We supply and service cleaning machines for contractors who look after hotels, offices and schools. They are short of night staff, and want a self-driving dry vacuum robot for hard floors and short carpet. We expect to take 3,000 a year. It is a middle-priced machine: cost matters, but so do repairs.

It works between furniture, people and glass walls. Bristles apart, keep it within 420 mm in length, width and height, able to turn on the spot in a 550 mm gap, and under 12.5 kg empty. It should sweep at least 60 mm beyond its own sides, travel at 0.35 m/s or more, cross 25 mm door thresholds and manage 1 in 12 ramps with a full bin.

We need up to 20 kPa of suction within a 300 W machine, 1 kg of dirt between emptyings, exhaust air filtered to H13, and 40 minutes at full power. A battery fault must not strand it in a corridor.

It must use our existing docks. These give 25.6 V at up to 4 A, for batteries that are full at 25.2 V. Two sprung contacts touch the robot's rear, 121 mm between centres and 62 mm above the floor; each needs a metal contact face of 51 x 15 mm overall.

Cleaners must be able to empty it, clear hair from it, change its batteries and start a job at the machine, with no tools and no phone.

A push of 15 N on the front or a front corner must register as contact. It must not drive down stairs, forwards or backwards, and a person must be able to stop it by hand even if its software has hung. We will have it assessed to IEC 63327.

## Design

**What the floor and the dock ask for**

The design mass is 11.3 kg, or 12.3 kg with 1 kg of dirt: 121 N. A 1 in 12 ramp pulls back with 10 N, and speeding up at 0.2 m/s² adds 2.5 N, so each 100 mm wheel needs 12.5 / 2 x 0.05 = 0.3 N m. A threshold is harder. The drive wheels carry about 86 % of the weight, 52 N each, and a 25 mm square edge touches the tyre 43 mm ahead of the axle. That takes 52 x 0.043 = 2.2 N m for a moment.

Batteries that are full at 25.2 V have six lithium cells in series. Of the 300 W, the fan takes up to 250 W, which leaves 50 W for rollers, wheels, brushes, computer and sensors.

**Where the wheels, the head and the bin go**

Two driven wheels and a caster let the robot turn on the spot. The roller head sits behind the wheels, the bin above it, the batteries, filter and fan in the middle, and the main board in front.

The axle's place is a compromise. A full-width floor module starts at y = -65, and the tyre's rear edge is at -14 - 50 = -64, so the axle can't go further back unless the module is narrowed. Further forward, the nose gets light: with a full bin the mass lies an estimated 19 mm ahead of the axle and 137 mm up. The nose lifts at atan(19/137) = 7.9°, or at 1.3 m/s² on the level. A 1 in 12 ramp is 4.8°.

A head fixed to the chassis would be simpler. But its skids run 4.6 mm above the floor, and would stop the robot at any higher edge. The head therefore hangs on four nylon links and floats from 2.5 mm down to 15 mm up.

**Driving and staying in contact**

Putting each wheel straight on its gearmotor's shaft saves a gear pair, but leaves the gearmotor's own small bearings to carry the robot's weight and every knock. Instead the axle has its own bearings, a 626 and a 608, and a 17:37 gear pair joins it to the motor. With the motor's 27:1 the total is 59:1. The wheel gets 1.5 N m rated and 3.5 N m peak, against the 0.3 and 2.2 needed. The 8 mm stainless axle sees 52 N x 22 mm = 1.1 N m at the outer bearing, or 23 MPa. Its flats under the gear and the wheel hub, with torque and tooth load on top, are still to be worked out.

Each gear case pivots 68 mm ahead of the axle and drops 13°, so the wheel follows the floor 15 mm down. Its spring (1.2 mm wire, 0.79 N/mm) pushes with 26 N when compressed by 33.5 mm. That is below the 52 N wheel load, so on flat floor the case rests on its stop and the robot doesn't bob. The case is die-cast zinc with bored bearing seats, because gear centres and bearing fits have to hold together.

**Picking up, and separating the dirt**

Two fleece rollers of 38 mm turn against each other at 1,200 rpm, or 2.4 m/s at the surface. One motor drives both through steel pinions and two acetal idlers in a closed, greased box that keeps hair out. The sole plate unclips; each roller then slides 4.5 mm off its drive and drops out. Side brushes on hubs at x = ±138 reach 116 mm, and feed the 214.5 mm rollers. A cross-head screw would need a screwdriver whenever hair is cleared, so a knurled M2 screw holds each hub and is undone by hand. Its head is 10 mm above the floor, 3 mm lower than the hub; whether door edges met at a slant catch it is to be tested. Its locking patch wears each time it is undone; how often it can be reused before the screw works loose is to be tested too.

A dust bag would be cheaper, but is a consumable and loads up as it fills. We use a bin with a coarse separator, a mesh and a fine cyclone, then a pleated H13 pack ahead of the fan, so the fan runs in clean air. The bin is smoked polycarbonate, so that cleaners see the level. Foam gaskets seal the joints round the bin, its lid and the filter, most of them squeezed by about a quarter.

**Power that survives a fault**

One large pack would need fewer parts, but its failure strands the robot. Two packs of twelve 18650 cells, 112 Wh each, feed the board through separate fuses and ideal diodes, and either can carry the 21 A peak alone. The packs slide out to the rear once the bin is lifted off and a thumb moves the catch. The lower one also needs the floor module lifted out, which is the price of stacking them.

**Seeing, touching and stopping**

The lidar turns in a 12 mm gap between the roof and the screen pod, and so looks all round. The pod's four posts hide about 65° in total, which the robot's own turning fills in. Cameras, a downward-looking depth camera and ultrasonic sensors cover glass and overhanging tops.

The bumper moves 4 mm on two springs of 0.54 N/mm. They start at 6 N together and reach 10.5 N. Its pins run in V-shaped slots, so a push on a front corner also drives it back into the optical switches. Six ribs then pass a harder knock to the chassis.

The front cliff sensors look 39 mm ahead of the caster wheel's contact; stopping from 0.4 m/s there takes 2.1 m/s². In reverse the sensors lead the wheels by 76 mm, but braking is limited to 1.3 m/s², which uses 62 mm. The controller therefore holds reversing to 0.2 m/s, which uses 15 mm.

The key on the pod clears a flip-flop that holds the motor supply on, without the controller. Bumper and cliff signals do go through the controller. If it hangs, its watchdog clears the same flip-flop; whether that is soon enough at a stair is to be tested.

**Materials and processes at 3,000 a year**

This volume carries injection moulds, and most pieces have shapes that would be slow to machine. The chassis is glass-filled nylon for stiffness. The deck, battery bay and fan ducts are flame-retardant glass-filled PBT, and the pack cases flame-retardant PC-ABS, as they lie next to cells and high currents. The shells, face and arch covers are ABS. Moulded pieces need draft, even walls and as few slides as possible. The camera bar and eye window are flat, so they are laser cut without a die. Pinions and wheel gears are sintered; axles and stubs are turned.

Motors, fan, lidar, cells, computer, screen, sensors and bearings are bought.

**Building and servicing it**

Sensors, caster, main board, wheel modules and fan go into the chassis first, then the deck, the battery bay and the duct. Shells, roof and bumper follow. The face is the last of the covers, because the board's and computer's sockets are reached through its opening. Its leads have slack for it to stand 80 mm ahead while they are plugged in. A wheel module comes out from below after three screws, and its motor lead is long enough to unplug there. The floor module gets its power through wiping contacts, so it lifts out without a plug to pull.

**Check against the brief**

- Size: met, 380 x 372 x 365 mm against 420. Turning circle: met, 492 mm against 550. Mass: 11.3 kg by design against 12.5, a margin under a tenth; to be weighed.
- Side reach: met, 138 + 116 - 186 = 68 mm against 60.
- Hard floors and short carpet: pick-up and the carpet's drag are to be tested.
- Speed: 460°/s on a 100 mm wheel is 0.40 m/s against 0.35. What the 24 V motors reach on a low pack, at 18 V, has to be worked out.
- 25 mm threshold: missed. The head's skids clear 4.6 + 15 = 19.6 mm and the chassis floor is at 24 mm, so 19 mm is about the most it could clear. The caster's bowl meets such an edge steeply and may lower that; to be tested. The head must float up by more than 25 - 4.6 = 20.4 mm, but its gear case meets the module's roof after 16 mm. The body must therefore sit 5 mm higher, its floor at 29 mm, with brushes and dock plates left at their heights, and the bowl slope less steeply; as this lifts the mass, the ramp needs a new sum. A 25 mm edge touches the tyre √(50² - 25²) = 43 mm ahead of the axle, and the mass lies only 19 mm ahead, so by this sum the robot rears instead of climbing; a 19 mm edge, at 39 mm, is little better. The axle must go over 24 mm further back, into a narrower floor module, or a support at the tail must catch the robot; to be worked out, then tested.
- 1 in 12 ramp, full bin: to be tested. Standing or at steady speed there is room, 4.8° against 7.9°. But starting uphill at 0.4 m/s² would add up to 0.8 + 0.4 = 1.2 m/s², close to the 1.3 at which the nose lifts. The controller therefore speeds up at 0.2 m/s² everywhere, which makes 1.0.
- 20 kPa and 300 W: missed at full load. The fan is rated for 20 kPa at 250 W, but with the roller motor at its full 35 W and about 18 W of electronics the sum passes 300 W before the wheels turn. The controller therefore slows the fan, by the packs' shunts, to keep within 300 W; at full load that leaves less than 20 kPa. A more efficient fan, or a lower limit on the roller motor, has to be chosen and tested.
- 1 kg of dirt: to be tested. About 1.8 litres fit below the separator's mouth, enough for gritty dirt but not for 1 kg of fluff. To the buyer: may fluff be emptied sooner?
- H13: the pack is of that class; leakage past its seals is to be tested.
- 40 minutes: 224 Wh / 300 W gives 45 minutes with nothing held back; to be tested.
- Battery fault: met, either pack runs the robot.
- Dock: met for the plates, 51 x 15 mm, 121 mm apart, 62 mm up. Missed for charging: 25.6 V is 0.4 V above full, and little of that is lost on the way as the current falls. Each pack's charge switch needs a 25.2 V limit.
- Work without tools or phone: met for the bin, batteries, rollers, side brushes (knurled screws) and starting jobs (5-inch touchscreen); missed for hair wound on the caster's axle, as the caster doesn't come apart by hand. The caster's bowl must snap onto its cap, to pull off by hand; the wheel then lifts out of the bowl. A snap that stands the knocks of door edges and still opens to fingers has to be worked out.
- 15 N contact: 10.5 N from the springs; friction is to be tested.
- Stairs and finding its way: to be tested.
- Hand stop: met through the key; there is no mushroom button.
- IEC 63327: to be tested.
- Cost: not costed; the many moulds need checking against a middle price.

**Still open**

The model that follows doesn't yet have the higher body, the longer head float, the new caster bowl, a cure for rearing or the charge limit. Release waits for:

- watchdog test
- higher body, head float and caster bowl for 25 mm
- axle's place or tail support
- 25.2 V charge limit
- 20 kPa within 300 W
- snap-on caster bowl
- the buyer's answer on fluff
- every other test and sum named above

design.py (build123d, millimetres) builds the pieces and their assembly, and ends with product, the parts list, where each made piece names the folder of its shop programs. Its other words: bodies: what moves as one, the first standing still; joins: how the copies of a body hold; joints: a tree, each at 0 in the pose drawn; stops: copies that meet at the end of a range; loops: pins that close a linkage; couples: gears, screws, belts and cables; rolls: how it runs on the floor; springs: their two ends; cables: drawn only; order: each copy with the way it comes from, and how far; show: about six seconds of the product at work; along: threaded on before the wire is fixed; bends: pressed aside as the other moves; limbs: a latch, tab or flap that bends as part of its piece; yearly: how many are made in a year; spec: the ratings, loads, sizes and flows of such a product; drives: what moves each axis; tools: tool points with their payload. Part 1 of 5:

FILE: design.py
"""X to its right, y forward, z up; the floor is z = 0."""

import math
from functools import cache

from build123d import *


THIN, WALL = 2.0, 2.5
SHELL_WALL, FRAME_WALL = 3.0, 3.5
SEAM = 0.3  # gap between covers
DRAFT = 1.0
BOSS, PILOT, CLEAR = 6.2, 2.3, 3.3  # for 2.9 thread-forming screws
GRIP = 8.5  # depth of a pilot hole
TIGHT, PIN_TIGHT = 0.08, 0.025  # interference of shafts and of thin pins in plastics; a flat, knurl, shoulder or keeper holds each
FOAM, SQUEEZE = 2, 0.55  # closed-cell EPDM sponge, 20 kPa at a quarter, and how far it is pressed
RING_FOAM, RING_GAP, CHAMBER_GAP = 5, 3.7, 3.3  # the thick rings, and the gaps that they fill
SIDES = (1, -1)  # right, left


def polar(at, radius, degrees):
    return at[0] + radius * math.cos(math.radians(degrees)), at[1] + radius * math.sin(math.radians(degrees))


def rect(u0, u1, v0, v1, r=0):
    return [(u0, v0, r), (u1, v0, r), (u1, v1, r), (u0, v1, r)]


def around(at, wide, high, r=0):
    return rect(at[0] - wide / 2, at[0] + wide / 2, at[1] - high / 2, at[1] + high / 2, r)


def both(half):
    """A symmetric outline from the corners of its right half."""
    return [*half, *((-c[0], *c[1:]) for c in reversed(half))]


def pairs(*places):
    return [(s * u, *rest) for u, *rest in places for s in SIDES]


# White shell. Rows: z at the rear, z at the front, y of the rear, half widths at FLANK_Y, then the front corner (x, y) and the face's edge (x, y, z).
FLANK_Y = (-115, -85, -55, -28, -4, 25, 60, 92)
HULL = [
    (20, 20, -190, (166, 166, 166, 167, 168, 169, 170, 171), (172, 180), (123, 182, 20)),
    (60, 60, -190, (164, 165, 166, 167, 168, 169, 170, 171), (172, 180), (123, 182, 60)),
    (76, 76, -190, (163, 164, 165, 167, 168, 169, 170, 171), (172, 179), (123, 181, 76)),
    (87, 87, -189, (162, 163, 165, 167, 168, 169, 170, 170), (165, 174), (118, 178, 86)),
    (97, 97, -189, (161, 162, 164, 167, 168, 169, 169, 169), (155, 166), (114, 172, 95)),
    (108, 108, -189, (160, 161, 164, 167, 168, 169, 169, 165), (145, 157), (120, 160, 106)),
    (118, 118, -189, (159, 160, 163, 166, 168, 169, 168, 158), (138, 149), (121, 151, 117)),
    (125, 125, -189, (159, 159, 162, 166, 168, 169, 165, 152), (135, 144), (121, 147, 124)),
    (128, 128, -189, (159, 159, 161, 166, 168, 169, 163, 149), (134, 142), (120, 145, 127)),
    (131, 131, -186, (156, 157, 160, 165, 168, 168, 160, 147), (133, 141), (120, 144, 130)),
    (135, 135, -186, (155, 156, 159, 165, 168, 168, 157, 144), (131, 139), (120, 142, 134)),
    (145, 145, -185, (154, 155, 156, 162, 168, 163, 149, 138), (128, 135), (119, 138, 144)),
    (154, 154, -183, (153, 153, 153, 154, 157, 152, 143, 134), (126, 133), (118, 136, 153)),
    (165, 165, -180, (150, 150, 149, 148, 147, 144, 137, 130), (125, 131), (118, 134, 164)),
    (185, 185, -175, (144, 144, 143, 142, 140, 137, 132, 127), (123, 128), (116, 131, 184)),
    (225, 225, -163, (133, 133, 133, 132, 131, 129, 125, 121), (119, 122), (113, 125, 224)),
    (266, 262, -152, (124, 124, 124, 124, 124, 122, 119, 116), (115, 116), (110, 119, 261)),
    (296, 286, -144, (118, 118, 118, 118, 118, 117, 115, 113), (112, 112), (107, 116, 284)),
    (313, 303, -140, (113, 113, 113, 113, 113, 112, 110, 108), (107, 108), (103, 112, 300)),
    (326, 314, -138, (102, 102, 102, 102, 102, 101, 99, 97), (96, 104), (93, 108, 310)),
    (330, 317, -137, (85, 85, 85, 85, 85, 84, 82, 80), (79, 101), (78, 106, 313)),
    (331, 318, -136, (58, 58, 58, 58, 58, 58, 57, 56), (55, 101), (55, 106, 314)),
    (332, 319, -135, (28, 28, 28, 28, 28, 28, 28, 28), (28, 101), (28, 106, 315)),
]
ROOF_CREST = 15  # the roof falls forward from here
REAR_SEAM = 91
SKIRT_TOP, RIM_Z, CHIN_Z = 62, 147, 73.5
BIN_EDGE = [(-95, RIM_Z), (-62, RIM_Z), (-30, 156), (-9, 180), (0, 215), (5, 265), (10, 310), (17, 340)]  # (y, z)
ARCH = [(-75, 31), (-77, 58), (-63, 89), (-43, 116), (-22, 136), (1, 142), (39, 128), (78, 108), (110, 91), (135, 74)]  # (y, z)
ARCH_SLOTS = 30
ARCH_SCREWS = [(-34, 110), (0, 118), (58, 94)]
ARCH_SEAT = 161.5
VENTS = [(y, z - drop) for y, drop in ((51, 0), (68, 3)) for z in (266, 275, 284)]
CREST = both([(48, 5), (48, 30), (33.5, 98), (33.5, 125)])  # what the sensor deck covers
CHARGE_PANEL = both([(102, 44, 0), (102.4, 62.4, 0), (95, 81, 4)])  # (x, z)
BULKHEAD_Y = 17
FLANGE_SCREWS = [(126, 150), (117, 222), (107, 284)]  # (x, z)
STAY_SCREW, STAY_Y = (97, 120), 90
BAND_SCREW, BAND_SEAT = (82, 120), -179
SKIRT_SCREW, SKIRT_SEAT = (147, -114), 63

CORNER_EYE = (149, 148, 91)
REAR_BOW = 2000  # radius of the rear in plan
REAR_PROFILE = [(-190, 81.3), (-189.6, 127), (-186.8, 131), (-185.6, RIM_Z)]  # (y, z)
PANEL_Y, PANEL_BOW = -192, 1500
PLATE_AT, PLATE_SIZE, PLATE_THICK, PLATE_LEG = (60.5, 62), (51, 15), 0.5, 7
PANEL_FEET, PANEL_SEAT = pairs((20, -180.5)), 48
PANEL_TIES = pairs((30, 87))
# Arch cover: half widths at ARCH_Y for each height.
ARCH_Y = (-95, -60, -10, 50, 100, 150)
ARCH_SKIN = [(15, (171, 177, 180, 180, 179, 174)), (55, (171, 177, 180, 180, 179, 174)), (85, (170, 176, 179, 179, 177, 172)), (120, (166, 172, 176, 176, 173, 168)), (155, (162, 167, 171, 170, 167, 162))]
HUB_AT, HUB_D, HUB_X = (-10, 52), 88, 181
BUMPER_RECESS = 175.5

# Face
FACE_FLOOR, FACE_LEAN = (125, 105), 7.5  # the recess's floor passes this (y, z) and leans back
FACE_RECESS = [(0, 107, 95, 0, 193, 24), (14, 116, 103, -2.6, 205, 28), (60, 118, 106, -11, 214, 28)]  # depth, half width low and high, bottom, top, radius
BEZEL, BEZEL_RIM, BEZEL_Y = rect(-82.5, 82.5, 109, 238, 25), rect(-80.5, 80.5, 111, 228, 23), 132.5
WINDOW, WINDOW_Y, WINDOW_THICK = rect(-74, 74, 117.5, 220.5, 17), 129, 1.5
EYE_AT, EYE_PITCH, EYE_DOT = (41, 174), 4.6, 3.5
EYE_DOTS = [(s * u * EYE_PITCH, v * EYE_PITCH) for u, v in ((0.5, 1), (1.5, 1), (0.5, 0), (1.5, 0), (2.5, 0), (2.5, -1), (3.5, -1)) for s in SIDES]
EYE_BOARD, EYE_BOARD_Y = (144, 46), 118
EYE_SCREWS = pairs((66, EYE_AT[1] - 17), (66, EYE_AT[1] + 17))
LENS_AT, LENS_Y, LENS_D = (56.5, 293), 109.5, 15
PORT_AT, PORT_Y, PORT_D = (93, 169), 129.5, 17
CAMERA_BAR_Y, CAMERA_SCREWS = 90, pairs((77, 283))
FACE_SCREWS, FACE_SEAT = pairs((97, 134), (97, 190)), 102
TONGUE, TONGUE_Y = both([(33.2, 268, 28), (33.2, 332, 0)]), (99.3, 115)
NOSE_SCREWS = pairs((22, 263))
NOSE_WINDOW = rect(-7, 7, 303, 316, 1.5)

# Sensor deck, lidar and screen pod
DECK_LOW, DECK_TOP = 311, 332
LIDAR_AT, LIDAR_D, LIDAR_SEAT = (0, 62), 35, 321
LIDAR_SCREWS = pairs((23.5, 62))
CREST_SCREWS = pairs((22, 323), (8, 314.2))
TAB_Y, TAB_LOW = -20, 276
CAP_SCREWS = pairs((36, 306.5))
BIN_RAKE = 8  # the bin lifts out this far behind the upright
BIN_HOOK, BIN_HOOK_X, BIN_HOOK_HIGH = (1, 305), (49.5, 56), 9  # (y
POD, POD_Z = rect(-85, 85, 12, 118, 15), (344, 353, 365)
SCREEN, SCREEN_AT = (108, 61), (0, 64.5)  # 5 inch, 16:9
KEY = around((70, 64), 10, 41, 4.9)
POD_SCREWS = pairs((67, 31), (67, 98))
FRONT_POST, REAR_POST = (29, 91), (39.5, 32)
POST_SLOT, MICROPHONES = (8, 5), pairs((53, POD[2][1] - 3.6))  # the slot passes a lead with its JST SH plug
SPEAKER_AT, SPEAKER_D = (-102.6, 55, 283), 28  # on the filter box, behind the left grille

# Bumper
BUMPER = both([(186, -60, 0), (186, 187, 68)])
BUMPER_LEDGE = both([(178.7, -70, 0), (178.7, 174, 66)])  # the inner edge of its top
BUMPER_Z = (27, 73)
BUMPER_FACE = [(27, 3), (34, 1.4), (34.5, 0.04), (38, 0), (52, 1.3), (67, 0), (73, 1)]  # (z, inset)
BUMPER_END, BUMPER_TRAVEL, BUMPER_SWAY = -28, 4, 3
BUMPER_WINDOW = rect(101, 175, 38.5, 51.5, 2)
WINDOW_EYE = around((117, 45), 18, 7, 1)
WALL_EYE = around((134, 54), 17, 18, 5)
BUMPER_PINS, BUMPER_SEAT = pairs((130, 156)), 60
BUMPER_SPRING, FLAG_X, FLAG_GAP = (72, 58), 107, 11
BUMPER_STOPS = pairs((24, 179.15), (50, 179.15), (94, 179.15))  # ribs that pass a knock to the chassis

# Bin
BIN_LOW, BIN_SEAM = 151.3, 271
BIN_FRONT = -26
BIN_FOOT, BIN_NECK = (153.6, -184.6, 68), (117, -150, 45)  # half width, y of the rear, corner radius
BIN_WALL = 3.4
TRAY_FLOOR, TRAY_REAR = 130, -177.7
TRAY_SCREWS = pairs((51, -175), (141.5, -126), (143, -72))
PLATE_TOP = BIN_SEAM + WALL
LID_PROFILE = [(PLATE_TOP, 0.8), (284, 4.2), (295, 7.8), (304, 11), (310, 18), (311.5, 32)]  # (z at the rear, inset)
LID_TILT, LID_HINGE = 7, -128
LID_SCREWS = pairs((54, -140), (102, -127), (106, -38))
HANDLE_AT, HANDLE_THICK, HANDLE_X, HANDLE_REACH = (-50, 317.6), 6.6, (49, 66), 78
STRIP_SCREWS = (14, 44)  # ahead of the pivot
LATCH_SIZE, LATCH_Z, LATCH_TRAVEL = (36, 20), 279.5, 3
BIN_MID = (BIN_FRONT + BIN_NECK[1]) / 2
LATCH_SPRING_Z, LATCH_GUIDE = LATCH_Z + LATCH_SIZE[1] / 2, 20
LID_SEAL = (0.9, 3.9)  # the gasket's edges, in from the rim
CHAMBER_RING, PORT_RING, OUTLET_RING = (50, 38), (44, 36.4), 30
WALL_RIBS, TRAY_FINGERS = (18, 52, 86), (35, 69, 103)  # they bear the front wall against the suction
MESH_D, MESH_SEAT = 72, -24.5  # in the mouth of the separator's core
RISER_AT, RISER_D, RISER_JOINT, RISER_HEADING = (-4, -122), 35, 194, 14
HOOD_AT, HOOD_TILT = (66, -88, 225), 27
FINE_AT, FINE_FOOT = (-69, -85), (-58, -85)
OUTLET_AT, OUTLET_D, GASKET_WIDE = (-72, 287), 20, 3
OUTLET_SEAT = BIN_FRONT + 0.6 + RING_GAP  # the end of the bay's spigot

# Chassis. Levels: z, then the corners of the right half.
FLOOR, TAIL_LIFT, NOSE_RAMP = 24, 5, 168
FLOOR_TOP, BRUSH_SEAT = FLOOR + FRAME_WALL, FLOOR + WALL
TUB = [(FLOOR, [(149, -177, 61), (151, -84), (164.8, -70), (170.1, 174, 56)]), (44, [(160.5, -188, 72), (163, -84), (165.1, -70), (170.6, 174.5, 56.5)]), (72, [(161.5, -189, 73), (163.8, -84), (165.5, -70), (171.3, 175.2, 57)])]
TUB_TOP = 69
MODULE_BAY = both([(138.5, -174, 40), (138.5, -72.5, 4), (130, -64, 4)])
COLLAR_TOP = 44
DECK_SCREWS, DECK_SEAT = pairs((72, -44), (72, 72)), 37
BOARD_SIZE, BOARD_AT, BOARD_Z = (228, 58), (0, 137), 66
BOARD_SCREWS, BOARD_RESTS = pairs((109, 113), (109, 142)), pairs((88, 154), (40, 156), (62, 120), (30, 121), (6, 156))
SENSOR_PINS = ("front cliff", "bumper", "lift", "presence", "ultrasonic", "rear cliff", "side cliff", "window", "wall", "corner")  # one loom a side
PLUGS = {  # sockets on the main board
    **{(name, s): (s * x, y) for name, x, y in (("sensors", 88, 161), ("drive", 79, 113), ("brush", 96, 113), ("charge", 109, 127)) for s in SIDES},
    "lower pack": (10, 114), "upper pack": (46, 114), "thermistors": (28, 113), "fan": (-16, 113), "fan speed": (-30, 113), "module": (-58, 113),
    "computer": (62, 160), "key": (4, 162), "eyes": (-10, 162),
}
EYE_PLUG = (-40, EYE_AT[1] - 15)
COMPUTER_AT, COMPUTER_SIZE, COMPUTER_Y = (-62, 159), (56, 90), 86.5  # upright on the battery bay, its ports on top
COMPUTER_SCREWS = [(COMPUTER_AT[0] + u, COMPUTER_AT[1] + v) for u, v in pairs((24, -37), (24, 30))]
CLIFF_EYES = pairs((50, 160), (150, 93), (144.5, -90))  # the last pair guards the wheels in reverse
CLIFF_EAR, CLIFF_WINDOW, LOW_SEAT = 13, (6, 12, 1), 35.5
FLAG_EYE_Y, FLAG_EAR = 165, 9

# Drive wheels. With a full bin the mass that they and the caster carry lies 19 ahead of the axle and 137 up:
# the nose stays down to 1.3 m/s2, or on a ramp of 7.8 degrees. The controller speeds up at 0.2 m/s2.
WHEEL_D, WHEEL_X, AXLE = 100, (135, 157), (-14, 50)
TYRE_SEAT, TREAD_BLOCKS = WHEEL_D - 14, 30
GEAR_MODULE, PINION_TEETH, WHEEL_TEETH, IDLER_TEETH = 1.25, 17, 37, 34
GEAR_X, GEAR_WIDE = 111.3, 7.6
DRIVE_MOTOR = polar(AXLE, GEAR_MODULE * (PINION_TEETH + WHEEL_TEETH) / 2, 25)
ARM_PIVOT, ARM_DROP = (54, 52), 13
ARM_X = (106, 121)  # the gear case's back and its joint
ARM_SCREWS = [polar(AXLE, 30.5, 165), polar(AXLE, 30.5, -42), (38, 75)]
MOTOR_SCREWS = [polar(DRIVE_MOTOR, 14, 25 + a) for a in (0, 120, 240)]
ARM_SPRING, ARM_SEAT, ARM_STOP = (116.5, AXLE[0]), 80, (-33, 104)
ARM_HEEL = (57, 32)
PIVOT_X, PIVOT_END, PIVOT_LONG, PIVOT_BORE = (99.3, 131.7), 93, 45, 8.05
HOUSE_ROOF, MOTOR_ROOF, HOUSE_GAP = 105.5, 86, 3  # inside the wheel houses, and their room round a tyre
HATCH = [(33, -22, 5), (96, -22, 2), (96, 33, 2), (132, 33, 2), (132, 45, 2), (156, 45, 4), (156, 70, 5), (75, 70, 5), (75, 43, 3), (33, 43, 5)]
HATCH_SCREWS, HATCH_SEAT = [(58, -14.5), (83, 55), (148, 56)], FLOOR + 2 * WALL
LIFT_EYE, MOTOR_LEAD = (76, DRIVE_MOTOR[0]), (48, DRIVE_MOTOR[0])  # in the roof over the motor
INNER_SEAT, OUTER_SEAT, OUTER_DEEP, ARM_TAP = 18.99, 21.99, 7.2, 8.5  # M7 for bearings 626 and 608, and the M3 holes
AXLE_X, AXLE_LONG, AXLE_JOURNAL, AXLE_TAP, JOURNAL_TAP = 102.2, 47, 6, 10, 7
AXLE_COLLAR_D, AXLE_COLLAR = 10, (16.7, 18.8)  # abuts the inner ring of bearing 608, with 0.2 of end play
AXLE_FLAT, AXLE_FLATS = 3, ((AXLE_JOURNAL - 1, AXLE_COLLAR[0]), (28.5, AXLE_LONG + 1))  # on both sides

# Caster and side brushes
CASTER_AT, CASTER_TRAIL, CASTER_D, CASTER_WIDE = (0, 130), 9, 30, 20
CASTER_SCREWS = pairs((15, 15))
STEM_BEARINGS = (42, 53)
STEM, STEM_FOOT = (31.5, 40, 42, 58.1, 61), 6.06  # knurled foot, collar, journal, clip groove, top
BRUSH_AT, BRUSH_REACH, BRUSH_TUFTS = (138, 125), 116, 3
BRUSH_POSE = (-15, 194)  # first tuft, right and left
BRUSH_HUB, BRUSH_BORE = (13, 23.2), 14.5  # foot and top, and the floor of its bore

# Deck, battery bay, filter and fan
DECK_Z, DECK_REAR = 112, -60
BAY_SCREWS = pairs((118, 7), (118, 60))
PACK, PACK_Y, PACK_Z, PACK_DRAFT = (206, 42.4, 6), (-10, 76), (137.2, 183.4), 0.6
CELL, CELL_PITCH = (18.5, 65.2), (18.7, 66.2)  # 18650 at its largest, with room for tabs and insulators
PACK_KEY, KEY_END, KEY_PROUD = around((PACK[0] / 2, 8), 4.6, 4), -4, 2.3  # the rib that lets a pack in one way only, and that its catch hooks behind
CATCH_SCREW_X, LEAF = 115, 1.6
PACK_JOINT = 3  # y of the cap's seam
PACK_PLUG_X, PLUG_EARS, PLUG_SEAT = 56, 12, 85.5
PLUG_SCREWS = [(PACK_PLUG_X, z + s * PLUG_EARS) for z in PACK_Z for s in SIDES]
STRAP_SCREWS, STRAP_HIGH, STRAP_Y = pairs((84, -8), (84, 8), (93, -8), (93, 8)), 19, -25
FILTER, FILTER_Y, FILTER_Z = 96, (20, 83), (232, 256)
FILTER_BACK, DUCT_Y = 87.1, (88.5, 107)
CLEAN_PORT, CLEAN_SCREWS = rect(-26, 26, 214, 228, 4), pairs((41, 221))
DUCT_GASKET = ((62, 24, 9), (52, 14, 4))
FILTER_COLLAR = ((2 * FILTER + 8.6, 33, 1), (2 * FILTER - 1.6, FILTER_Z[1] - FILTER_Z[0] - 1.4, 0.5))
FILTER_LEDGE, FILTER_TAPER = FILTER_Z[0] - FOAM + SQUEEZE, 0.55  # the frame wedges in between ledge and rails
FAN_AT, FAN_D, FAN_Y = (0, 75), 52, (25, 85.5)
FAN_FEET, FAN_SCREWS = pairs((39, 56)), pairs((38, 75))
SOCKET_AT, DECK_VENTS = (-28, 92), [(x, z) for x in (22, 40) for z in range(62, 95, 6)]
SOCKET_TAIL, SOCKET_ROOM = around(SOCKET_AT, 30, 14), 0.15  # the tail of a contact block, and the glue gap round it
BIN_EYE, FILTER_EYE = (-44, -30), (109, sum(FILTER_Z) / 2)  # the fan runs only with bin and filter in

# Floor module
MODULE, MODULE_Z = both([(137, -173, 31.5), (137, -73, 3), (129, -65, 3)]), (39, 114, 126)
MODULE_END = 130.5  # floor of the link pockets
MODULE_RIB_X = 45
MODULE_SCREWS, TROUGH_SCREWS = pairs((118, -158), (122, -121), (120, -84)), pairs((83, -73))
GRAB_AT, GRAB_X, GRAB_PIN = (-74, 121), (89, 107), (96, 116)
CATCH_X, CATCH_WIDE, CATCH_Z = 70, 14, (64, 74, 97, 107)  # tip, barb, root and top
CATCH_SEAT, CATCH_BITE = MODULE[0][1] + 4.8, 2
FLANGE_BOLTS = [(RISER_AT[0] + u, RISER_AT[1] + v) for u, v in ((-18, -21), (18, -21), (0, 26))]
HOSE_D, HOSE_FLANGE, HOSE_LIP = 39, 44, (84, 90, 94)  # the port sleeve: a thin lip on the head's spigot, then a wall that bears the suction
TOOL_AT, TOOL_TURN, TOOL_STUD = (-50, -106), 55, 5
PLATEAU, PLATEAU_SCREW, FLANGE_TOP = 123, (0, -78), TRAY_FLOOR - RING_GAP
LINK_FRONT, LINK_REAR, LINK_STEP, HEAD_FLOAT = (-79, 56), (-143, 49.5), 40, (-2.5, 15)
LINK_SEAT, LINK_BOSS, SPACER = 127.4, 4.2, 5
ROLLER_D, ROLLER_X, ROLLER_Y = 38, (-115.5, 103), (-139, -139 + GEAR_MODULE * IDLER_TEETH)
ROLLER_Z = ROLLER_D / 2
TUBE_D, TUBE_WALL, TUBE_LONG = 25, 1.5, ROLLER_X[1] - ROLLER_X[0] - 2 * THIN
ROLLER_SLIP = 4.5  # a roller slides this far to the left, off its drive
HEAD_X, HEAD_Y, HEAD_TOP, SOLE_TOP = (ROLLER_X[0] - ROLLER_SLIP - 2.3, ROLLER_X[1] + 3), (-163, -72.5), 43.5, 16.6
SOLE_CLIP_X, SOLE_CLIP_WIDE, SOLE_BARB = 72, 14, 0.7
SOLE_CLIPS = ((HEAD_Y[0] - 3.8, -1, 26), (HEAD_Y[1] + 1.2, 1, 32))  # y of each ledge's face, the way it looks, and its top
SKID_Z, SKID_RAMP = 4.6, 35
GRILLE_RIBS = (-110, -32, 0, 32, 110)
IDLER_REACH = GEAR_MODULE * (PINION_TEETH + IDLER_TEETH) / 2
IDLER_Z, IDLER_PIN_X, IDLER_BEARING_X = ROLLER_Z + IDLER_REACH, 102, 112.6
IDLER_PIN_SEAT = 5.96  # for an ISO 2338 pin 6 m6, as tight as glass-filled PBT bears
ROLLER_MOTOR_WAY = 125  # from the front idler
ROLLER_MOTOR = polar((ROLLER_Y[1], IDLER_Z), IDLER_REACH, ROLLER_MOTOR_WAY)
ROLLER_SCREWS = [polar(ROLLER_MOTOR, 14, 30 + a) for a in (0, 120, 240)]
CASE_X, CASE_TOP, CASE_FEET, CASE_SEAT = (108, 119.5), 95, [(94, -150), (94, -86)], 51
CASE_SCREWS, CASE_PEGS = [(-157, 78), (-87, 86), (-117.75, 12)], [(-134, 88), (-117.75, 31)]
STUB_X, STUB_LONG, STUB_JOURNAL, STUB_FLAT, STUB_PIN = ROLLER_X[1] - ROLLER_SLIP, 26, 5, 2.5, 2.75  # the cross pin is this far from the inner end
STUB_D, JOURNAL_D = 5.98, 4.98  # f8 in bearings 686 and 685, with room for retaining compound
STUB_FLATS, STUB_PIN_BORE = ((GEAR_X - STUB_X, STUB_LONG - STUB_JOURNAL),), 2.49

# Shared
BOARD_THICK, BOARD_CORNER = 1.6, 2
REFLEX, WIDE_WASHER = (12, 8, 1), 15  # a reflex sensor's body
SENSOR_ROOM = 0.1  # glue gap round a sensor in its window
# Springs: wire, outside, active coils, free length, fitted length
ARM_COIL = (1.2, 14, 11, 59, HOUSE_ROOF - ARM_SEAT)
BUMPER_SPRING_Y = 160
BUMPER_COIL = (0.7, 8, 10, 28, 22.3)
LATCH_COIL = (0.5, 5, 8, 18.5, 14.1)

# ---------------------------------------------------------------- features
# Each feature grows along the axis "x", "y" or "z"; its sketch lies in (y, z), (x, z) or (x, y).


def spot(axis, u, v, h):
    return Vector(*{"x": (h, u, v), "y": (u, h, v), "z": (u, v, h)}[axis])


def slope(degrees):
    return math.tan(math.radians(degrees))


def sketch(axis, corners, h, inset=0):
    """A closed outline through corners (u, v, radius), drawn in by inset."""
    flat, count = [Vector(*c[:2]) for c in corners], len(corners)
    hand = math.copysign(1, sum(flat[i - 1].cross(flat[i]).Z for i in range(count)))
    runs = []
    for i, corner in enumerate(corners):
        a, b = (flat[i] - flat[i - 1]).normalized(), (flat[(i + 1) % count] - flat[i]).normalized()
        point = flat[i] + Vector(0, 0, hand).cross(a + b) * (inset / (1 + a.dot(b)))
        turn = math.atan2(a.cross(b).Z, a.dot(b)) * hand
        if len(corner) > 2 and corner[2]:
            r = max(corner[2] - math.copysign(1, turn) * inset, 0.3)
            reach, sag = r * math.tan(abs(turn) / 2), r / math.cos(turn / 2) - r
            runs.append([point - a * reach, point + (b - a).normalized() * sag, point + b * reach])
        else:
            runs.append([point])
    runs, edges = [[spot(axis, p.X, p.Y, h) for p in run] for run in runs], []
    for run, following in zip(runs, runs[1:] + runs[:1]):
        if len(run) == 3:
            edges.append(Edge.make_three_point_arc(*run))
        if (following[0] - run[-1]).length > 1e-6:
            edges.append(Edge.make_line(run[-1], following[0]))
    return Wire(edges)


def stack(axis, corners, *levels):
    """A ruled loft through one outline at levels (height, inset)."""
    return Solid.make_loft([sketch(axis, corners, h, inset) for h, inset in levels], ruled=True)


def slab(axis, corners, h0, h1, inset=0):
    """A straight extrusion."""
    return Solid.extrude(Face(sketch(axis, corners, h0, inset)), spot(axis, 0, 0, h1 - h0))


def pad(axis, corners, h0, h1, inset=0, draft=DRAFT):
    """A drafted extrusion: full size at h0, narrower at h1."""
    return stack(axis, corners, (h0, inset), (h1, inset + abs(h1 - h0) * slope(draft)))


def block(x0, x1, y0, y1, z0, z1):
    return slab("z", rect(x0, x1, y0, y1), z0, z1)


def ring(axis, at, *profile):
    """A closed profile of (height, diameter) revolved about the axis through at."""
    points = [spot(axis, at[0] + d / 2, at[1], h) for h, d in profile]
    return Solid.revolve(Face(Wire.make_polygon(points)), 360, Axis(spot(axis, *at[:2], 0), spot(axis, 0, 0, 1)))


def rod(axis, at, *profile):
    """A solid of revolution through (height, diameter)."""
    return ring(axis, at, (profile[0][0], 0), *profile, (profile[-1][0], 0))


def hole(axis, at, h0, h1, d=CLEAR):
    return rod(axis, at, (h0, d), (h1, d))


def peg(axis, at, root, tip, d=BOSS, draft=0.6):
    """A drafted round, d across at its tip: a boss, or the steel of a well."""
    return rod(axis, at, (root, d + 2 * abs(tip - root) * slope(draft)), (tip, d))


def pilot(axis, at, mouth, way, depth=GRIP, d=PILOT):
    """A screw's pilot hole with its lead-in, from mouth toward way; a deep one tapers."""
    taper = depth * slope(0.6) * (depth > GRIP)
    return rod(axis, at, (mouth - way * 0.2, d + 1), (mouth + way * 0.3, d + taper), (mouth + way * depth, d - taper))


def fork(at, toward, wide=CLEAR, reach=12):
    """The outline of a round-ended slot at a screw, which opens toward (du, dv)."""
    (du, dv), r, far = toward, wide / 2, wide / 2 + reach * slope(DRAFT)
    return [(at[0] + du * a - dv * b, at[1] + dv * a + du * b, k) for a, b, k in ((-r, -r, r - 0.1), (reach, -far, 0), (reach, far, 0), (-r, r, r - 0.1))]


def flatted(axis, at, h0, h1, d, across, flats=1):
    """A round with one flat, across from the flat to the far side; or with two, each as deep."""
    sides = [rect(at[0] - d, at[0] + d, at[1] + s * (across - d / 2), at[1] + s * d) for s in SIDES[:flats]]
    return hole(axis, at, h0, h1, d).cut(*(slab(axis, side, min(h0, h1) - 1, max(h0, h1) + 1) for side in sides))


def cut(shapes):
    add(shapes, mode=Mode.SUBTRACT)


def keep(shape):
    add(shape, mode=Mode.INTERSECT)


def mirrored(shapes):
    """Features of the right side, with their twins on the left."""
    return [twin for shape in shapes for twin in (shape, shape.mirror(Plane.YZ))]


def left_hand(piece):
    with BuildPart() as twin:
        add(piece)
        mirror(about=Plane.YZ, mode=Mode.REPLACE)
    return twin.part


def eased(points, passes=2):
    """A control polygon with its corners cut away to a smooth run of points."""
    for _ in range(passes):
        points = [points[0], *[a + (b - a) * t for a, b in zip(points, points[1:]) for t in (0.25, 0.75)][1:-1], points[-1]]
    return points


def curve(points):
    return Edge.make_spline_approx(eased(points, 3), tol=0.05, max_deg=3)


def skin(net, depth=0):
    """The smooth face over a net of control points, depth below the outside."""
    grid = [eased(list(column)) for column in zip(*[eased([Vector(p) for p in row]) for row in net])]

    def sunk(i, j):
        along = grid[min(i + 2, len(grid) - 1)][j] - grid[max(i - 2, 0)][j]
        up = grid[i][min(j + 2, len(grid[0]) - 1)] - grid[i][max(j - 2, 0)]
        return grid[i][j] - along.cross(up).normalized() * depth

    return Face.make_surface_from_array_of_points([[sunk(i, j) for j in range(len(grid[0]))] for i in range(len(grid))], tol=0.25, min_deg=3, max_deg=3)


def between(outer, inner):
    """The wall between two skins."""
    rims = [Face.make_surface_from_curves(a, b) for a, b in zip(outer.edges(), inner.edges())]
    return Solid(Shell([outer, inner, *rims])).fix()


# ---------------------------------------------------------------- white shell


@cache
def hull_net():
    net = []
    for z_rear, z_front, y_rear, widths, corner, edge in HULL:
        x, fall = widths[0], (z_front - z_rear) / (corner[1] - ROOF_CREST)
        rear = [(0.45 * x, y_rear + 0.5), (0.6 * x, y_rear + 1.5), (0.78 * x, y_rear + 7), (0.93 * x, y_rear + 0.45 * (FLANK_Y[0] - y_rear))]
        turn = min(corner[0] - edge[0] + 3, corner[1] - FLANK_Y[-1] - 3, 45) if corner[0] - edge[0] > 4 else 6
        front = [(corner[0] + 0.04 * turn, corner[1] - turn), (corner[0] - 0.2 * (corner[0] - edge[0]), corner[1] - 0.2 * turn + 1)]
        row = [(u, v, z_rear + fall * max(v - ROOF_CREST, 0)) for u, v in rear + list(zip(widths, FLANK_Y)) + front]
        net.append([*row, edge])
    return net


@cache
def hull(depth=0):
    return skin(hull_net(), depth)


def bin_room(grow=0):
    """All that lies above and behind the edge which the bin shares with the shell."""
    line = curve([Vector(0, y - grow * (z > RIM_Z), z + grow * (y < 0)) for y, z in BIN_EDGE])
    a, b = line @ 0, line @ 1
    rest = Wire.make_polygon([b, (0, -220, b.Z), (0, -220, a.Z), a], close=False)
    return Solid.extrude(Face(Wire([line, *rest.edges()])), (400, 0, 0)).translate((-200, 0, 0))


def arch_line():
    return curve([Vector(0, y, z) for y, z in ARCH])


def arch_slots():
    line, slots = arch_line(), []
    for k in range(ARCH_SLOTS):
        t = 0.14 + 0.83 * k / (ARCH_SLOTS - 1)
        way = line % t
        out = Vector(0, -way.Z, way.Y)
        slots.append(slab("x", [(p.Y, p.Z) for p in (line @ t + way * a + out * b for a, b in ((-2, -1), (2, -1), (2, 1.5), (-2, 1.5)))], 140, 190))
    return slots


def corner_frame():
    """Where the corner's range sensor looks out: x along the slot, y outward."""
    return Location(CORNER_EYE, (0, 0, -45))


def corner_notch(w):
    levels = [(-w, 11 + 0.5 * w, -3.5 - w, 7), (14, 11 + 0.5 * w + 1.2 * (14 + w), -4.5 - w, 9)]
    return corner_frame() * Solid.make_loft([sketch("y", rect(-half, half, low, high + w), y) for y, half, low, high in levels], ruled=True)


def inboard(feature, face):
    """What a feature keeps on the robot's side of a skin."""
    return min(feature.split(face, keep=Keep.ALL), key=lambda s: s.center().X)


def lug(axis, at, h0, h1, wide=7):
    """A tab from the shell's inside, with a slot for its screw that opens inward."""
    if axis == "y":
        tab = pad("x", rect(h0 + 0.1, h1 - 0.1, at[1] - wide, at[1] + wide), at[0] - 4, 185, draft=-0.6)
    else:
        tab = pad("x", rect(at[1] - wide, at[1] + wide, h0 + 0.1, h1 - 0.1), at[0] - 4, 185, draft=-0.6)
    return inboard(tab.cut(slab(axis, fork(at, (-1, 0)), h0 - 3, h1 + 3)), hull(WALL / 2))


@cache
def make_side_shell_right():
    with BuildPart() as shell:
        add(between(hull(), hull(SHELL_WALL)))
        cut([bin_room(), block(0, REAR_SEAM + SEAM, -200, -150, 0, 200), stack("z", CREST, (300, -SEAM), (350, -SEAM))])
        cut([slab("x", [(-200, 0), (200, 0), (200, CHIN_Z), (-36, CHIN_Z), (-44, SKIRT_TOP + SEAM), (-200, SKIRT_TOP + SEAM)], 0, 200), slab("y", CHARGE_PANEL, -200, -150, -SEAM)])
        add([lug("y", at, BULKHEAD_Y - WALL, BULKHEAD_Y) for at in FLANGE_SCREWS])
        add([lug("y", STAY_SCREW, STAY_Y, STAY_Y + WALL), lug("y", BAND_SCREW, BAND_SEAT, BAND_SEAT + WALL), lug("z", SKIRT_SCREW, SKIRT_SEAT, SKIRT_SEAT + WALL, 5)])
        add([inboard(peg("x", at, 175, ARCH_SEAT, 11, 1), hull(WALL / 2)) for at in ARCH_SCREWS])
        add(inboard(corner_notch(SHELL_WALL), hull(WALL / 2)))
        cut(corner_notch(0))
        cut([*arch_slots(), *(slab("x", around(at, 12, 4, 1.9), 100, 140) for at in VENTS), *(rod("x", at, (150, CLEAR), (ARCH_SEAT + THIN, CLEAR), (ARCH_SEAT + THIN, 6.6), (180, 7.2)) for at in ARCH_SCREWS)])
        cut(slab("x", around(CORNER_EYE[1:], 9, 4), CORNER_EYE[0] - 12, CORNER_EYE[0] + 8))
    return shell.part


def make_side_shell_left():
    return left_hand(make_side_shell_right())


@cache
def arch_skin(depth=0):
    return skin([[(x, y, z) for x, y in zip(widths, ARCH_Y)] for z, widths in ARCH_SKIN], depth)


def arch_body(w):
    """The arch cover's outside."""
    sections = []
    for x, inset in ((160, w), (171, w + 0.4), (184, w + 5)):
        line = eased([Vector(x, y, z) for y, z in ARCH], 3)
        ways = [(line[min(k + 1, len(line) - 1)] - line[max(k - 1, 0)]).normalized() for k in range(len(line))]
        top = Edge.make_spline([p + Vector(0, t.Z, -t.Y) * inset for p, t in zip(line[:-2:3] + line[-1:], ways[:-2:3] + ways[-1:])])
        a, b, low = top @ 0, top @ 1, ARCH[0][1] - 1 + (x - 160) * slope(0.6) if not w else 20
        foot = Wire.make_polygon([b, (x, b.Y - 3, 62 - 2 * w + inset * 0.1), (x, 34, 62 - 2 * w + inset * 0.1), (x, 14 + 2 * w, low), (x, a.Y, low), a], close=False)
        sections.append(Wire([top, *foot.edges()]))
    body = inboard(Solid.make_loft(sections, ruled=True), arch_skin(w))
    hub = rod("x", HUB_AT, (172, HUB_D + 14 - 2 * w), (HUB_X - w, HUB_D - 2 * w)) & block(160, 190, -100, 100, 44 if w else 33, 120)
    recess = pad("x", rect(BUMPER_END - BUMPER_TRAVEL - 2, 200, BUMPER_Z[0] - 0.4, BUMPER_Z[1] + 0.4, 23.3), BUMPER_RECESS - w, 190, -0.8 * w, draft=-20)
    return body.fuse(hub).cut(recess)


@cache
def make_arch_cover_right():
    with BuildPart() as cover:
        add(arch_body(0))
        cut(arch_body(THIN))
        add(max(cover.part.split(hull(-0.05), keep=Keep.ALL), key=lambda s: s.center().X if s.volume > 5000 else 0), mode=Mode.REPLACE)
        cut(block(160, 190, ARCH[-2][0], 150, 50, CHIN_Z + 0.1))
        add([inboard(peg("x", at, 185, ARCH_SEAT + THIN), arch_skin(THIN / 2)) for at in ARCH_SCREWS])
        cut([pilot("x", at, ARCH_SEAT + THIN, 1, 8.1) for at in ARCH_SCREWS])
    return cover.part


def make_arch_cover_left():
    return left_hand(make_arch_cover_right())


def bowed(profile, y, radius, half):
    """A section (y, z) swung about an upright axis far ahead of the rear, to past half on each side."""
    axis, angle = Axis((0, y + radius, 0), (0, 0, 1)), math.degrees((half + 6) / radius)
    return Solid.revolve(Face(sketch("x", profile, 0)), 2 * angle, axis).rotate(axis, -angle)


@cache
def make_rear_panel():
    ramp = [(-185.5, TRAY_FLOOR - 2), *((TRAY_REAR - rise * slope(BIN_RAKE), TRAY_FLOOR + rise) for rise in (-1.6, 15)), (-183, TRAY_FLOOR + 15.4)]
    with BuildPart() as panel:
        add(bowed([*REAR_PROFILE, *((y + SHELL_WALL, z) for y, z in reversed(REAR_PROFILE))], REAR_PROFILE[0][0], REAR_BOW, REAR_SEAM))
        keep(block(-REAR_SEAM, REAR_SEAM, -200, -170, 0, 200))
        add([peg("y", at, -187, BAND_SEAT) for at in pairs(BAND_SCREW)] + [peg("y", at, -188.5, BAND_SEAT) for at in PANEL_TIES])
        add([slab("x", ramp, x - 2, x + 2) & pad("y", around((x, TRAY_FLOOR), 2, 40), -186, -170, draft=0.6) for x in (66, -66)])  # they lead the bin's foot forward
        cut([pilot("y", at, BAND_SEAT, -1, 7.6) for at in pairs(BAND_SCREW) + PANEL_TIES])
    return panel.part


@cache
def make_charge_panel():
    top, pad_y = CHARGE_PANEL[2][1], PANEL_Y - 0.2
    with BuildPart() as panel:
        add(bowed(rect(PANEL_Y, PANEL_Y + WALL, 40, 90), PANEL_Y, PANEL_BOW, 103))
        keep(slab("y", CHARGE_PANEL, -200, -180))
        for at in pairs(PLATE_AT):
            add(pad("y", around(at, 61.4, 24.4, 5), PANEL_Y + 4, pad_y - 0.6, draft=10) & bowed(rect(PANEL_Y - 5, PANEL_Y + 1, 40, 90), PANEL_Y, PANEL_BOW, 103))
            cut([pad("y", around(at, PLATE_SIZE[0] + 1, PLATE_SIZE[1] + 1, 1), pad_y, pad_y - 2, draft=-5), pad("y", around(at, 55, 18, 3), pad_y + 2.4, -185, draft=-3)])
            cut([slab("y", around((at[0] + s * (PLATE_SIZE[0] / 2 - 0.55), at[1]), 1.1, PLATE_SIZE[1] + 0.2), -195, -185) for s in SIDES])
        for x, y in PANEL_FEET:
            add(pad("y", rect(x - 6, x + 6, PANEL_SEAT - 0.1, PANEL_SEAT + WALL + 0.1), PANEL_Y + 1.5, y + 4, draft=0.5))
            cut(slab("z", fork((x, y), (0, 1)), 40, 55))
        for x, z in PANEL_TIES:
            tie = [(PANEL_Y + 1.5, top - WALL - 0.2), (BAND_SEAT + WALL, top - WALL), (BAND_SEAT + WALL, z + 5), (BAND_SEAT, z + 5), (BAND_SEAT, top + 0.1), (PANEL_Y + 1.5, top - 0.05)]
            add(slab("x", tie, x - 6, x + 6) & pad("y", around((x, z), 10.4, 30), PANEL_Y, BAND_SEAT + WALL + 1))
            cut(hole("y", (x, z), -182, -170))
    return panel.part


@cache
def make_charging_plate():
    (long, wide), t, leg = PLATE_SIZE, PLATE_THICK, PLATE_LEG
    with BuildPart() as plate:
        add(slab("y", [(-long / 2, leg), (-long / 2, 0, 2 * t), (long / 2, 0, 2 * t), (long / 2, leg), (long / 2 - t, leg), (long / 2 - t, t, t), (t - long / 2, t, t), (t - long / 2, leg)], -wide / 2, wide / 2))
    return plate.part


# ---------------------------------------------------------------- face


def face_frame():
    return Location((0, *FACE_FLOOR), (FACE_LEAN, 0, 0))


def recess_outline(row, depth, inset):
    _, low, high, bottom, top, r = row
    return face_frame() * sketch("y", both([(low, bottom, r), (high, top, r)]), depth, inset)


def face_body(w):
    """All behind the face's outside, or behind its inside at a depth w."""
    edge = eased([Vector(0, row[5][1], row[5][2]) for row in HULL[1:-3]], 2)
    ways = [(edge[min(k + 2, len(edge) - 1)] - edge[max(k - 2, 0)]).normalized() for k in range(len(edge))]
    front = Edge.make_spline_approx([p - Vector(0, t.Z, -t.Y) * w for p, t in zip(edge, ways)], tol=0.15, max_deg=3)
    a, b = front @ 0, front @ 1
    back = Wire.make_polygon([b, (0, 104.5 - w, 318), (0, 60, 318), (0, 60, a.Z), a], close=False)
    body = Solid.extrude(Face(Wire([front, *back.edges()])), (280, 0, 0)).translate((-140, 0, 0))
    recess = Solid.make_loft([recess_outline(row, row[0] - w * (0.9 if row[0] else 1), -0.6 * w if row[0] < 50 else -0.9 * w) for row in FACE_RECESS], ruled=True)
    mound = Solid.make_loft([recess_outline(FACE_RECESS[0], -0.5 - w, 1.5 + 0.4 * w), sketch("y", BEZEL, BEZEL_Y - 5 - 0.8 * w, 0.7 * w), sketch("y", BEZEL_RIM, BEZEL_Y - w, 0.5 * w)], ruled=True)
    x, z = PORT_AT
    ears = mirrored([pad("y", [(x - 36, z, 10.5), (121, z - 23, 0), (121, z + 23, 0)], PORT_Y - w, 100, w, draft=-4) & block(0, 140, 0, 200, 0, 300)])
    lenses = [rod("y", at, (92, 30 - 2 * w), (LENS_Y - w, 19 - 1.4 * w)) for at in pairs(LENS_AT)]
    scoop = stack("y", both([(106, 78.5, 0), (96, 90, 5)]), (175 - w, 2.5 - w), (186, -1 - w))
    return body.cut(recess.cut(*ears, *lenses)).fuse(mound).cut(scoop, pad("y", WINDOW, WINDOW_Y - w, 140, -0.2 - 0.7 * w, draft=-15))


def face_outline():
    """The opening that the side shells leave, seen from the front."""
    rim = max(hull(SHELL_WALL).edges(), key=lambda e: e.center().Y)
    edge = sorted((Vector(p.X, 0, p.Z) for p in (rim @ (k / 90) for k in range(91)) if p.Z > CHIN_Z + 2), key=lambda p: p.Z - 0.2 * p.X)
    ways = [(edge[min(k + 1, len(edge) - 1)] - edge[max(k - 1, 0)]).normalized() for k in range(len(edge))]
    right = Edge.make_spline_approx([p + Vector(-t.Z, 0, t.X) * SEAM for p, t in zip(edge, ways)], tol=0.1, max_deg=3)
    a, b = right @ 0, right @ 1
    foot = Wire.make_polygon([a, (a.X, 0, CHIN_Z), (-a.X, 0, CHIN_Z), (-a.X, 0, a.Z)], close=False)
    return Face(Wire([right, Edge.make_line(b, (-b.X, 0, b.Z)), right.mirror(Plane.YZ), *foot.edges()]))


@cache
def make_face():
    posts = [(at, FACE_SEAT) for at in FACE_SCREWS] + [(at, EYE_BOARD_Y) for at in EYE_SCREWS] + [(at, CAMERA_BAR_Y) for at in CAMERA_SCREWS] + [(at, TONGUE_Y[0]) for at in NOSE_SCREWS]
    with BuildPart() as face:
        add(face_body(0))
        keep(Solid.extrude(face_outline(), (0, 200, 0)))
        cut(face_body(WALL).cut(*(peg("y", at, 135, y) for at, y in posts)))
        cut([pilot("y", at, y, 1) for at, y in posts])
        cut([slab("y", [*TONGUE[:1], (33.2, 340), (-33.2, 340), TONGUE[-1]], 80, 130, -SEAM), *(hole("y", at, 80, 120, LENS_D + 0.2) for at in pairs(LENS_AT)), *(hole("y", at, 110, 135, PORT_D + 0.06) for at in pairs(PORT_AT))])
        cut([slab("y", around(at, 38, 14.5, 2), 120, 135) for at in pairs(EYE_AT)])
    return face.part

@cache
def make_eye_window():
    with BuildPart() as window:
        with BuildSketch():
            RectangleRounded(WINDOW[1][0] * 2, WINDOW[2][1] - WINDOW[0][1], WINDOW[0][2])
            with Locations(*((x + u, z + v - (WINDOW[0][1] + WINDOW[2][1]) / 2) for x, z in pairs(EYE_AT) for u, v in EYE_DOTS)):
                Circle(EYE_DOT / 2 + 0.1, mode=Mode.SUBTRACT)  # the dots shine through a tinted pane
        extrude(amount=WINDOW_THICK)
    return window.part


@cache
def make_light_guide():
    with BuildPart() as guide:
        with BuildSketch():
            RectangleRounded(43, 20, 2)
        extrude(amount=-1.6)
        add([peg("z", at, 0, WALL + WINDOW_THICK, EYE_DOT - 0.1) for at in EYE_DOTS])
    return guide.part


@cache
def make_camera_bar():
    with BuildPart() as bar:
        with BuildSketch():
            RectangleRounded(2 * CAMERA_SCREWS[0][0] + 12, 24, 3)
            with Locations(*((x, z - 289) for x, z in CAMERA_SCREWS)):
                Circle(CLEAR / 2, mode=Mode.SUBTRACT)
            with Locations(*pairs((LENS_AT[0], LENS_AT[1] - 289))):
                Circle(5, mode=Mode.SUBTRACT)
        extrude(amount=SHELL_WALL)
    return bar.part


def nose_body(w):
    rear, front = TONGUE_Y
    tongue = pad("y", TONGUE, rear - w, 120, w) & slab("x", [(80, 250), (front, 250), (front, 311), (rear + 1.7, DECK_TOP), (rear + 1.7, 340), (80, 340)], -40, 40, w)
    snout = pad("y", rect(-18.5, 18.5, 296, DECK_TOP - 0.6), rear + 2 - 2 * w, 135, w, draft=3) & slab("x", [(80, 280), (93, 280), (131, 317), (123, 334), (80, 334)], -40, 40, w)
    return tongue.fuse(snout)


@cache
def make_nose():
    rear, front = TONGUE_Y
    with BuildPart() as nose:
        add(nose_body(0))
        add([slab("y", around((x, z + 3), 9, 15, 3), rear - WALL, rear + 0.01) for x, z in NOSE_SCREWS])
        cut([nose_body(THIN), slab("y", NOSE_WINDOW, 110, 140, -SENSOR_ROOM), *(hole("y", at, 90, 100) for at in NOSE_SCREWS)])
        add(mirrored([pad("y", rect(31.2, 33.1, DECK_LOW - 13, DECK_LOW), rear, rear - 3.8, draft=0.6)]))  # rests for the sensor deck
        cut(slab("y", rect(-10.8, 10.8, 281, 300, 3), front - 0.6, front + 1) - slab("y", rect(-10.8, 10.8, 281, 300, 3), front - 1, front + 2, 1))
    return nose.part


# ---------------------------------------------------------------- sensor deck and screen pod


@cache
def make_sensor_deck():
    plan, rear = both([(CREST[0][0], BULKHEAD_Y + WALL), CREST[1], (CREST[2][0] - 0.2, TONGUE_Y[0] - 0.2)]), BULKHEAD_Y + WALL
    post = [(x, y + 4) for x, y in pairs(REAR_POST)]
    with BuildPart() as deck:
        add(pad("z", plan, DECK_LOW, DECK_TOP, draft=0.6))
        cut(pad("z", plan, DECK_LOW - 1, DECK_TOP - THIN, THIN, draft=0.6))
        add([pad("z", rect(x - 3.1, x + 3.1, rear + 1, rear + 10), DECK_TOP - 1, z - 3.1, draft=0.6) for x, z in CREST_SCREWS])
        add([peg("z", at, DECK_TOP - 1, LIDAR_SEAT) for at in LIDAR_SCREWS + post])
        cut([pilot("z", at, LIDAR_SEAT, 1) for at in LIDAR_SCREWS] + [pilot("z", at, DECK_TOP, -1, 9) for at in post] + [hole("y", at, rear - 1, rear + 8.5, PILOT) for at in CREST_SCREWS])
        cut([hole("z", LIDAR_AT, 325, 335, LIDAR_D + 2), *(hole("z", at, 327, 335) for at in pairs(FRONT_POST)), *(slab("z", around((x, y - 4.5), *POST_SLOT, 1), 327, 335) for x, y in pairs(REAR_POST))])
    return deck.part


def tab_body(w):
    half = CREST[0][0] - 0.5
    return pad("y", rect(-half, half, TAB_LOW, 335, 3), BULKHEAD_Y + w, TAB_Y + w, w) & slab("x", [(TAB_Y - 5, 260), (30, 260), (30, DECK_TOP + 0.4), (8, DECK_TOP - 0.4, 10), (TAB_Y - 5, 319)], -60, 60, w)


def hook_face(gap, z):
    """The y at height z of the face on which the lid's ribs slide down ahead of the cap's ears."""
    return BIN_HOOK[0] + gap - (z - BIN_HOOK[1]) * slope(BIN_RAKE)


def hook_window():
    """The steel that forms the front of the cap's right ear, through the cap's side."""
    low, high = BIN_HOOK[1], BIN_HOOK[1] + BIN_HOOK_HIGH
    return slab("x", [(hook_face(0, low), low), (60, low - 1), (60, high + 1), (hook_face(0, high), high)], CREST[0][0] - 4, BIN_HOOK_X[1] + 2)


@cache
def make_bay_cap():
    (y, z), half = BIN_HOOK, CREST[0][0]
    with BuildPart() as cap:
        add(tab_body(0))
        cut(tab_body(THIN))
        add([peg("y", at, TAB_Y + 1, BULKHEAD_Y, 10) for at in CAP_SCREWS])
        add(mirrored([pad("y", rect(half - 2.5, BIN_HOOK_X[1], z + 0.2, z + BIN_HOOK_HIGH - 0.2), y + 1, y - 3.6)]))
        cut([peg("y", at, TAB_Y - 1, BULKHEAD_Y - WALL, 6.6) for at in CAP_SCREWS] + [hole("y", at, 10, 20) for at in CAP_SCREWS] + mirrored([hook_window()]))
    return cap.part


def crowned(corners, profile, w=0, tilt=0, hinge=0, steps=9):
    """A smooth loft of one outline along a profile of (height, inset), w below it; it tips by tilt about the line y = hinge as it rises."""
    line, (low, top), wires = Wire.make_polygon(eased([Vector(h, inset) for h, inset in profile], 3), close=False), (profile[0][0], profile[-1][0]), []
    for k in range(steps + 1):
        p, t = line @ (k / steps), line % (k / steps)
        h, inset = (p.X - w * t.Y, p.Y + w * t.X) if k else (p.X - w * t.Y - bool(w) * 0.5, p.Y + w * t.X)
        wires.append(sketch("z", corners, h, inset).rotate(Axis((0, hinge, h), (1, 0, 0)), tilt * (p.X - low) / (top - low)))
    return Solid.make_loft(wires)


@cache
def make_pod_base():
    low, seam, _ = POD_Z
    with BuildPart() as base:
        add(stack("z", POD, (seam - 0.1, 0), (seam - 1.6, 0.04), (low + 3, 6), (low, 13)))
        add([peg("z", at, low + 1, DECK_TOP, 6) for at in pairs(FRONT_POST)] + [pad("z", around(at, 12.4, 20, 3), low + 2, DECK_TOP) for at in pairs(REAR_POST)])
        cut(stack("z", POD, (seam + 1, 1.8), (seam - 0.8, 2), (low + 4.7, 7.2), (low + THIN, 13.4)).cut(*(peg("z", at, low, seam - 1.5, 5) for at in MICROPHONES)))
        add([peg("z", at, low + 1, low + 5.5, 10) for at in POD_SCREWS])
        cut([pad("z", around(at, 12.4, 20, 3), low + 3, DECK_TOP + THIN, THIN) for at in pairs(REAR_POST)] + [pilot("z", at, DECK_TOP, 1, 12) for at in pairs(FRONT_POST)])
        cut([shape for x, y in pairs(REAR_POST) for shape in (hole("z", (x, y + 4), 330, 336), slab("z", around((x, y - 4.5), *POST_SLOT, 1), 330, DECK_TOP + THIN + 0.1))])
        cut([rod("z", at, (low - 1, 6.6), (low + 3, 6.4), (low + 3, CLEAR), (low + 7, CLEAR)) for at in POD_SCREWS])
        cut([rod("z", at, (340, 2.4), (seam - 1.5, 2.4), (seam - 1.5, 4.2), (seam + 1, 4.3)) for at in MICROPHONES])
    return base.part


@cache
def make_pod_top():
    low, seam, top = POD_Z
    with BuildPart() as lid:
        add(stack("z", POD, (seam, 0), (seam + 3.2, 0.08), (top - 2, 5.5), (top, 9)))
        cut(stack("z", POD, (seam - 1, THIN), (seam + 2.5, 2.1), (top - 3.6, 6.9), (top - THIN, 9.6)))
        add([stack("z", around(SCREEN_AT, *SCREEN, 1), (top - 1, -9), (top - 4.5, -6.5)), *(peg("z", at, top - 1, low + 5.5) for at in POD_SCREWS)])
        cut([stack("z", around(SCREEN_AT, *SCREEN, 1), (top - 6, 0), (top - 2.6, 0), (top + 0.5, -7.5)), slab("z", KEY, top - 0.6, top + 1, -0.2), slab("z", around((KEY[0][0] + 5, 64), 4, 9, 1), 360, 366)])
        cut([pilot("z", at, low + 5.5, 1, 13) for at in POD_SCREWS])
    return lid.part


# ---------------------------------------------------------------- bumper


def bumper_band(*levels):
    return stack("z", BUMPER, *levels)


def bumper_flag():
    """The side of the blade that breaks a switch's beam; it steps down under the main board."""
    top, root, tip, step = BUMPER_Z[1], BUMPER[1][1] - 3, FLAG_EYE_Y + 1.4, BUMPER_LEDGE[1][1] - 1.4
    return [(root, top), (root, 56), (tip + 0.1, 56), (tip, 62), (step, 62), (step + 0.3, top)]


@cache
def make_bumper():
    (low, top), front = BUMPER_Z, BUMPER[1][1]
    with BuildPart() as bumper:
        add(bumper_band(*BUMPER_FACE))
        cut([bumper_band((low - 1, 4.2), (top - WALL, 4.9)), pad("z", BUMPER_LEDGE, low, top + 1, draft=0.6)])
        keep(slab("x", rect(BUMPER_END, 300, low - 0.05, top + 0.05, (top - low) / 2 - 0.1), -200, 200))
        cut(block(4.9 - BUMPER[0][0], BUMPER[0][0] - 4.9, BUMPER_END - 5, BUMPER_END + 22, top - WALL, top + 1))
        for x, y in BUMPER_PINS:
            add([slab("z", rect(x - 10, x + 10, y - 6, front - 10, 3), top - WALL, top), peg("z", (x, y), top - 1, BUMPER_SEAT + 0.2, 8), pad("z", around((x, y), 19, THIN), top - 1, BUMPER_SEAT + 0.2, draft=0.6)])
            cut(pilot("z", (x, y), BUMPER_SEAT + 0.2, 1, 10.5))
        for x, z in pairs(BUMPER_SPRING):
            add([pad("z", around((x + s * 5.6, front - 5), 1.8, 3.2), top - 1, z - 6) for s in SIDES])
        add([pad("z", rect(x - 1, x + 1, y, front - 3), top - 1, 54, draft=0.6) for x, y in BUMPER_STOPS])
        add([slab("x", bumper_flag(), x - 2, x + 2) & pad("z", around((x, front - 12), 2.1, 30), top, 50) for x in (FLAG_X, -FLAG_X)])
        cut(mirrored([pad("y", BUMPER_WINDOW, 200, 140, -0.15, draft=0.6) - bumper_band((low, 2.6), (top, 2.6)), slab("y", WINDOW_EYE, 170, 200, -SENSOR_ROOM), slab("x", WALL_EYE, 174, 200, -SENSOR_ROOM)]))
    return bumper.part


@cache
def make_bumper_window_right():
    with BuildPart() as window:
        add(bumper_band(*BUMPER_FACE[3:5]))
        cut(bumper_band((30, 2.6), (60, 2.6)))
        keep(pad("y", BUMPER_WINDOW, 200, 140, draft=0.6))
    return window.part


def make_bumper_window_left():
    return left_hand(make_bumper_window_right())


# ---------------------------------------------------------------- bin


def bin_plan(size, front):
    half, rear, r = size
    return both([(half, rear, r), (half, front, 0)])


def bin_hull(w, front=30):
    """The bin's leaning walls, w below the outside."""
    lean, levels = (BIN_FOOT[0] - BIN_NECK[0]) / (BIN_SEAM - BIN_LOW), []
    for t in (-0.05, 1.05):
        size = [a + (b - a) * t for a, b in zip(BIN_FOOT, BIN_NECK)]
        levels.append(sketch("z", bin_plan(size, front), BIN_LOW + t * (BIN_SEAM - BIN_LOW), w * math.hypot(1, lean)))
    return Solid.make_loft(levels, ruled=True)


def bin_front(foot, top, thick):
    """The wall that faces the bay: it thickens upward from its foot, and at the seam its outside is 0.4 proud."""
    rake, y = (top - foot) * slope(0.55), BIN_FRONT + 0.4 - max(BIN_SEAM - foot, 0) * slope(0.55)
    return slab("x", [(y, foot), (y + rake, top), (y - thick - rake, top), (y - thick, foot)], -170, 170)


@cache
def make_bin_body():
    ribs = mirrored([pad("z", rect(x - 0.7, x + 0.7, BIN_FRONT - 10, BIN_FRONT - 1.8), 165, BIN_SEAM - 5, draft=-0.55) for x in WALL_RIBS])
    with BuildPart() as body:
        add(bin_hull(0))
        cut(bin_hull(BIN_WALL, 40).cut(bin_front(140, 280, 1.6), *ribs, *(peg("z", at, 200, BIN_LOW, 5.6) for at in TRAY_SCREWS)))
        keep(bin_room(SEAM) & bin_room(SEAM).translate((0, 0, BIN_LOW - RIM_Z - SEAM)) & block(-170, 170, -200, 40, 0, BIN_SEAM))
        add([block(-15, 15, BIN_MID + s * 56.5, BIN_MID + s * 60.5, BIN_SEAM - WALL, BIN_SEAM) for s in SIDES])  # lips for the latches
        cut([pilot("z", at, BIN_LOW, 1, 12) for at in TRAY_SCREWS])
    return body.part
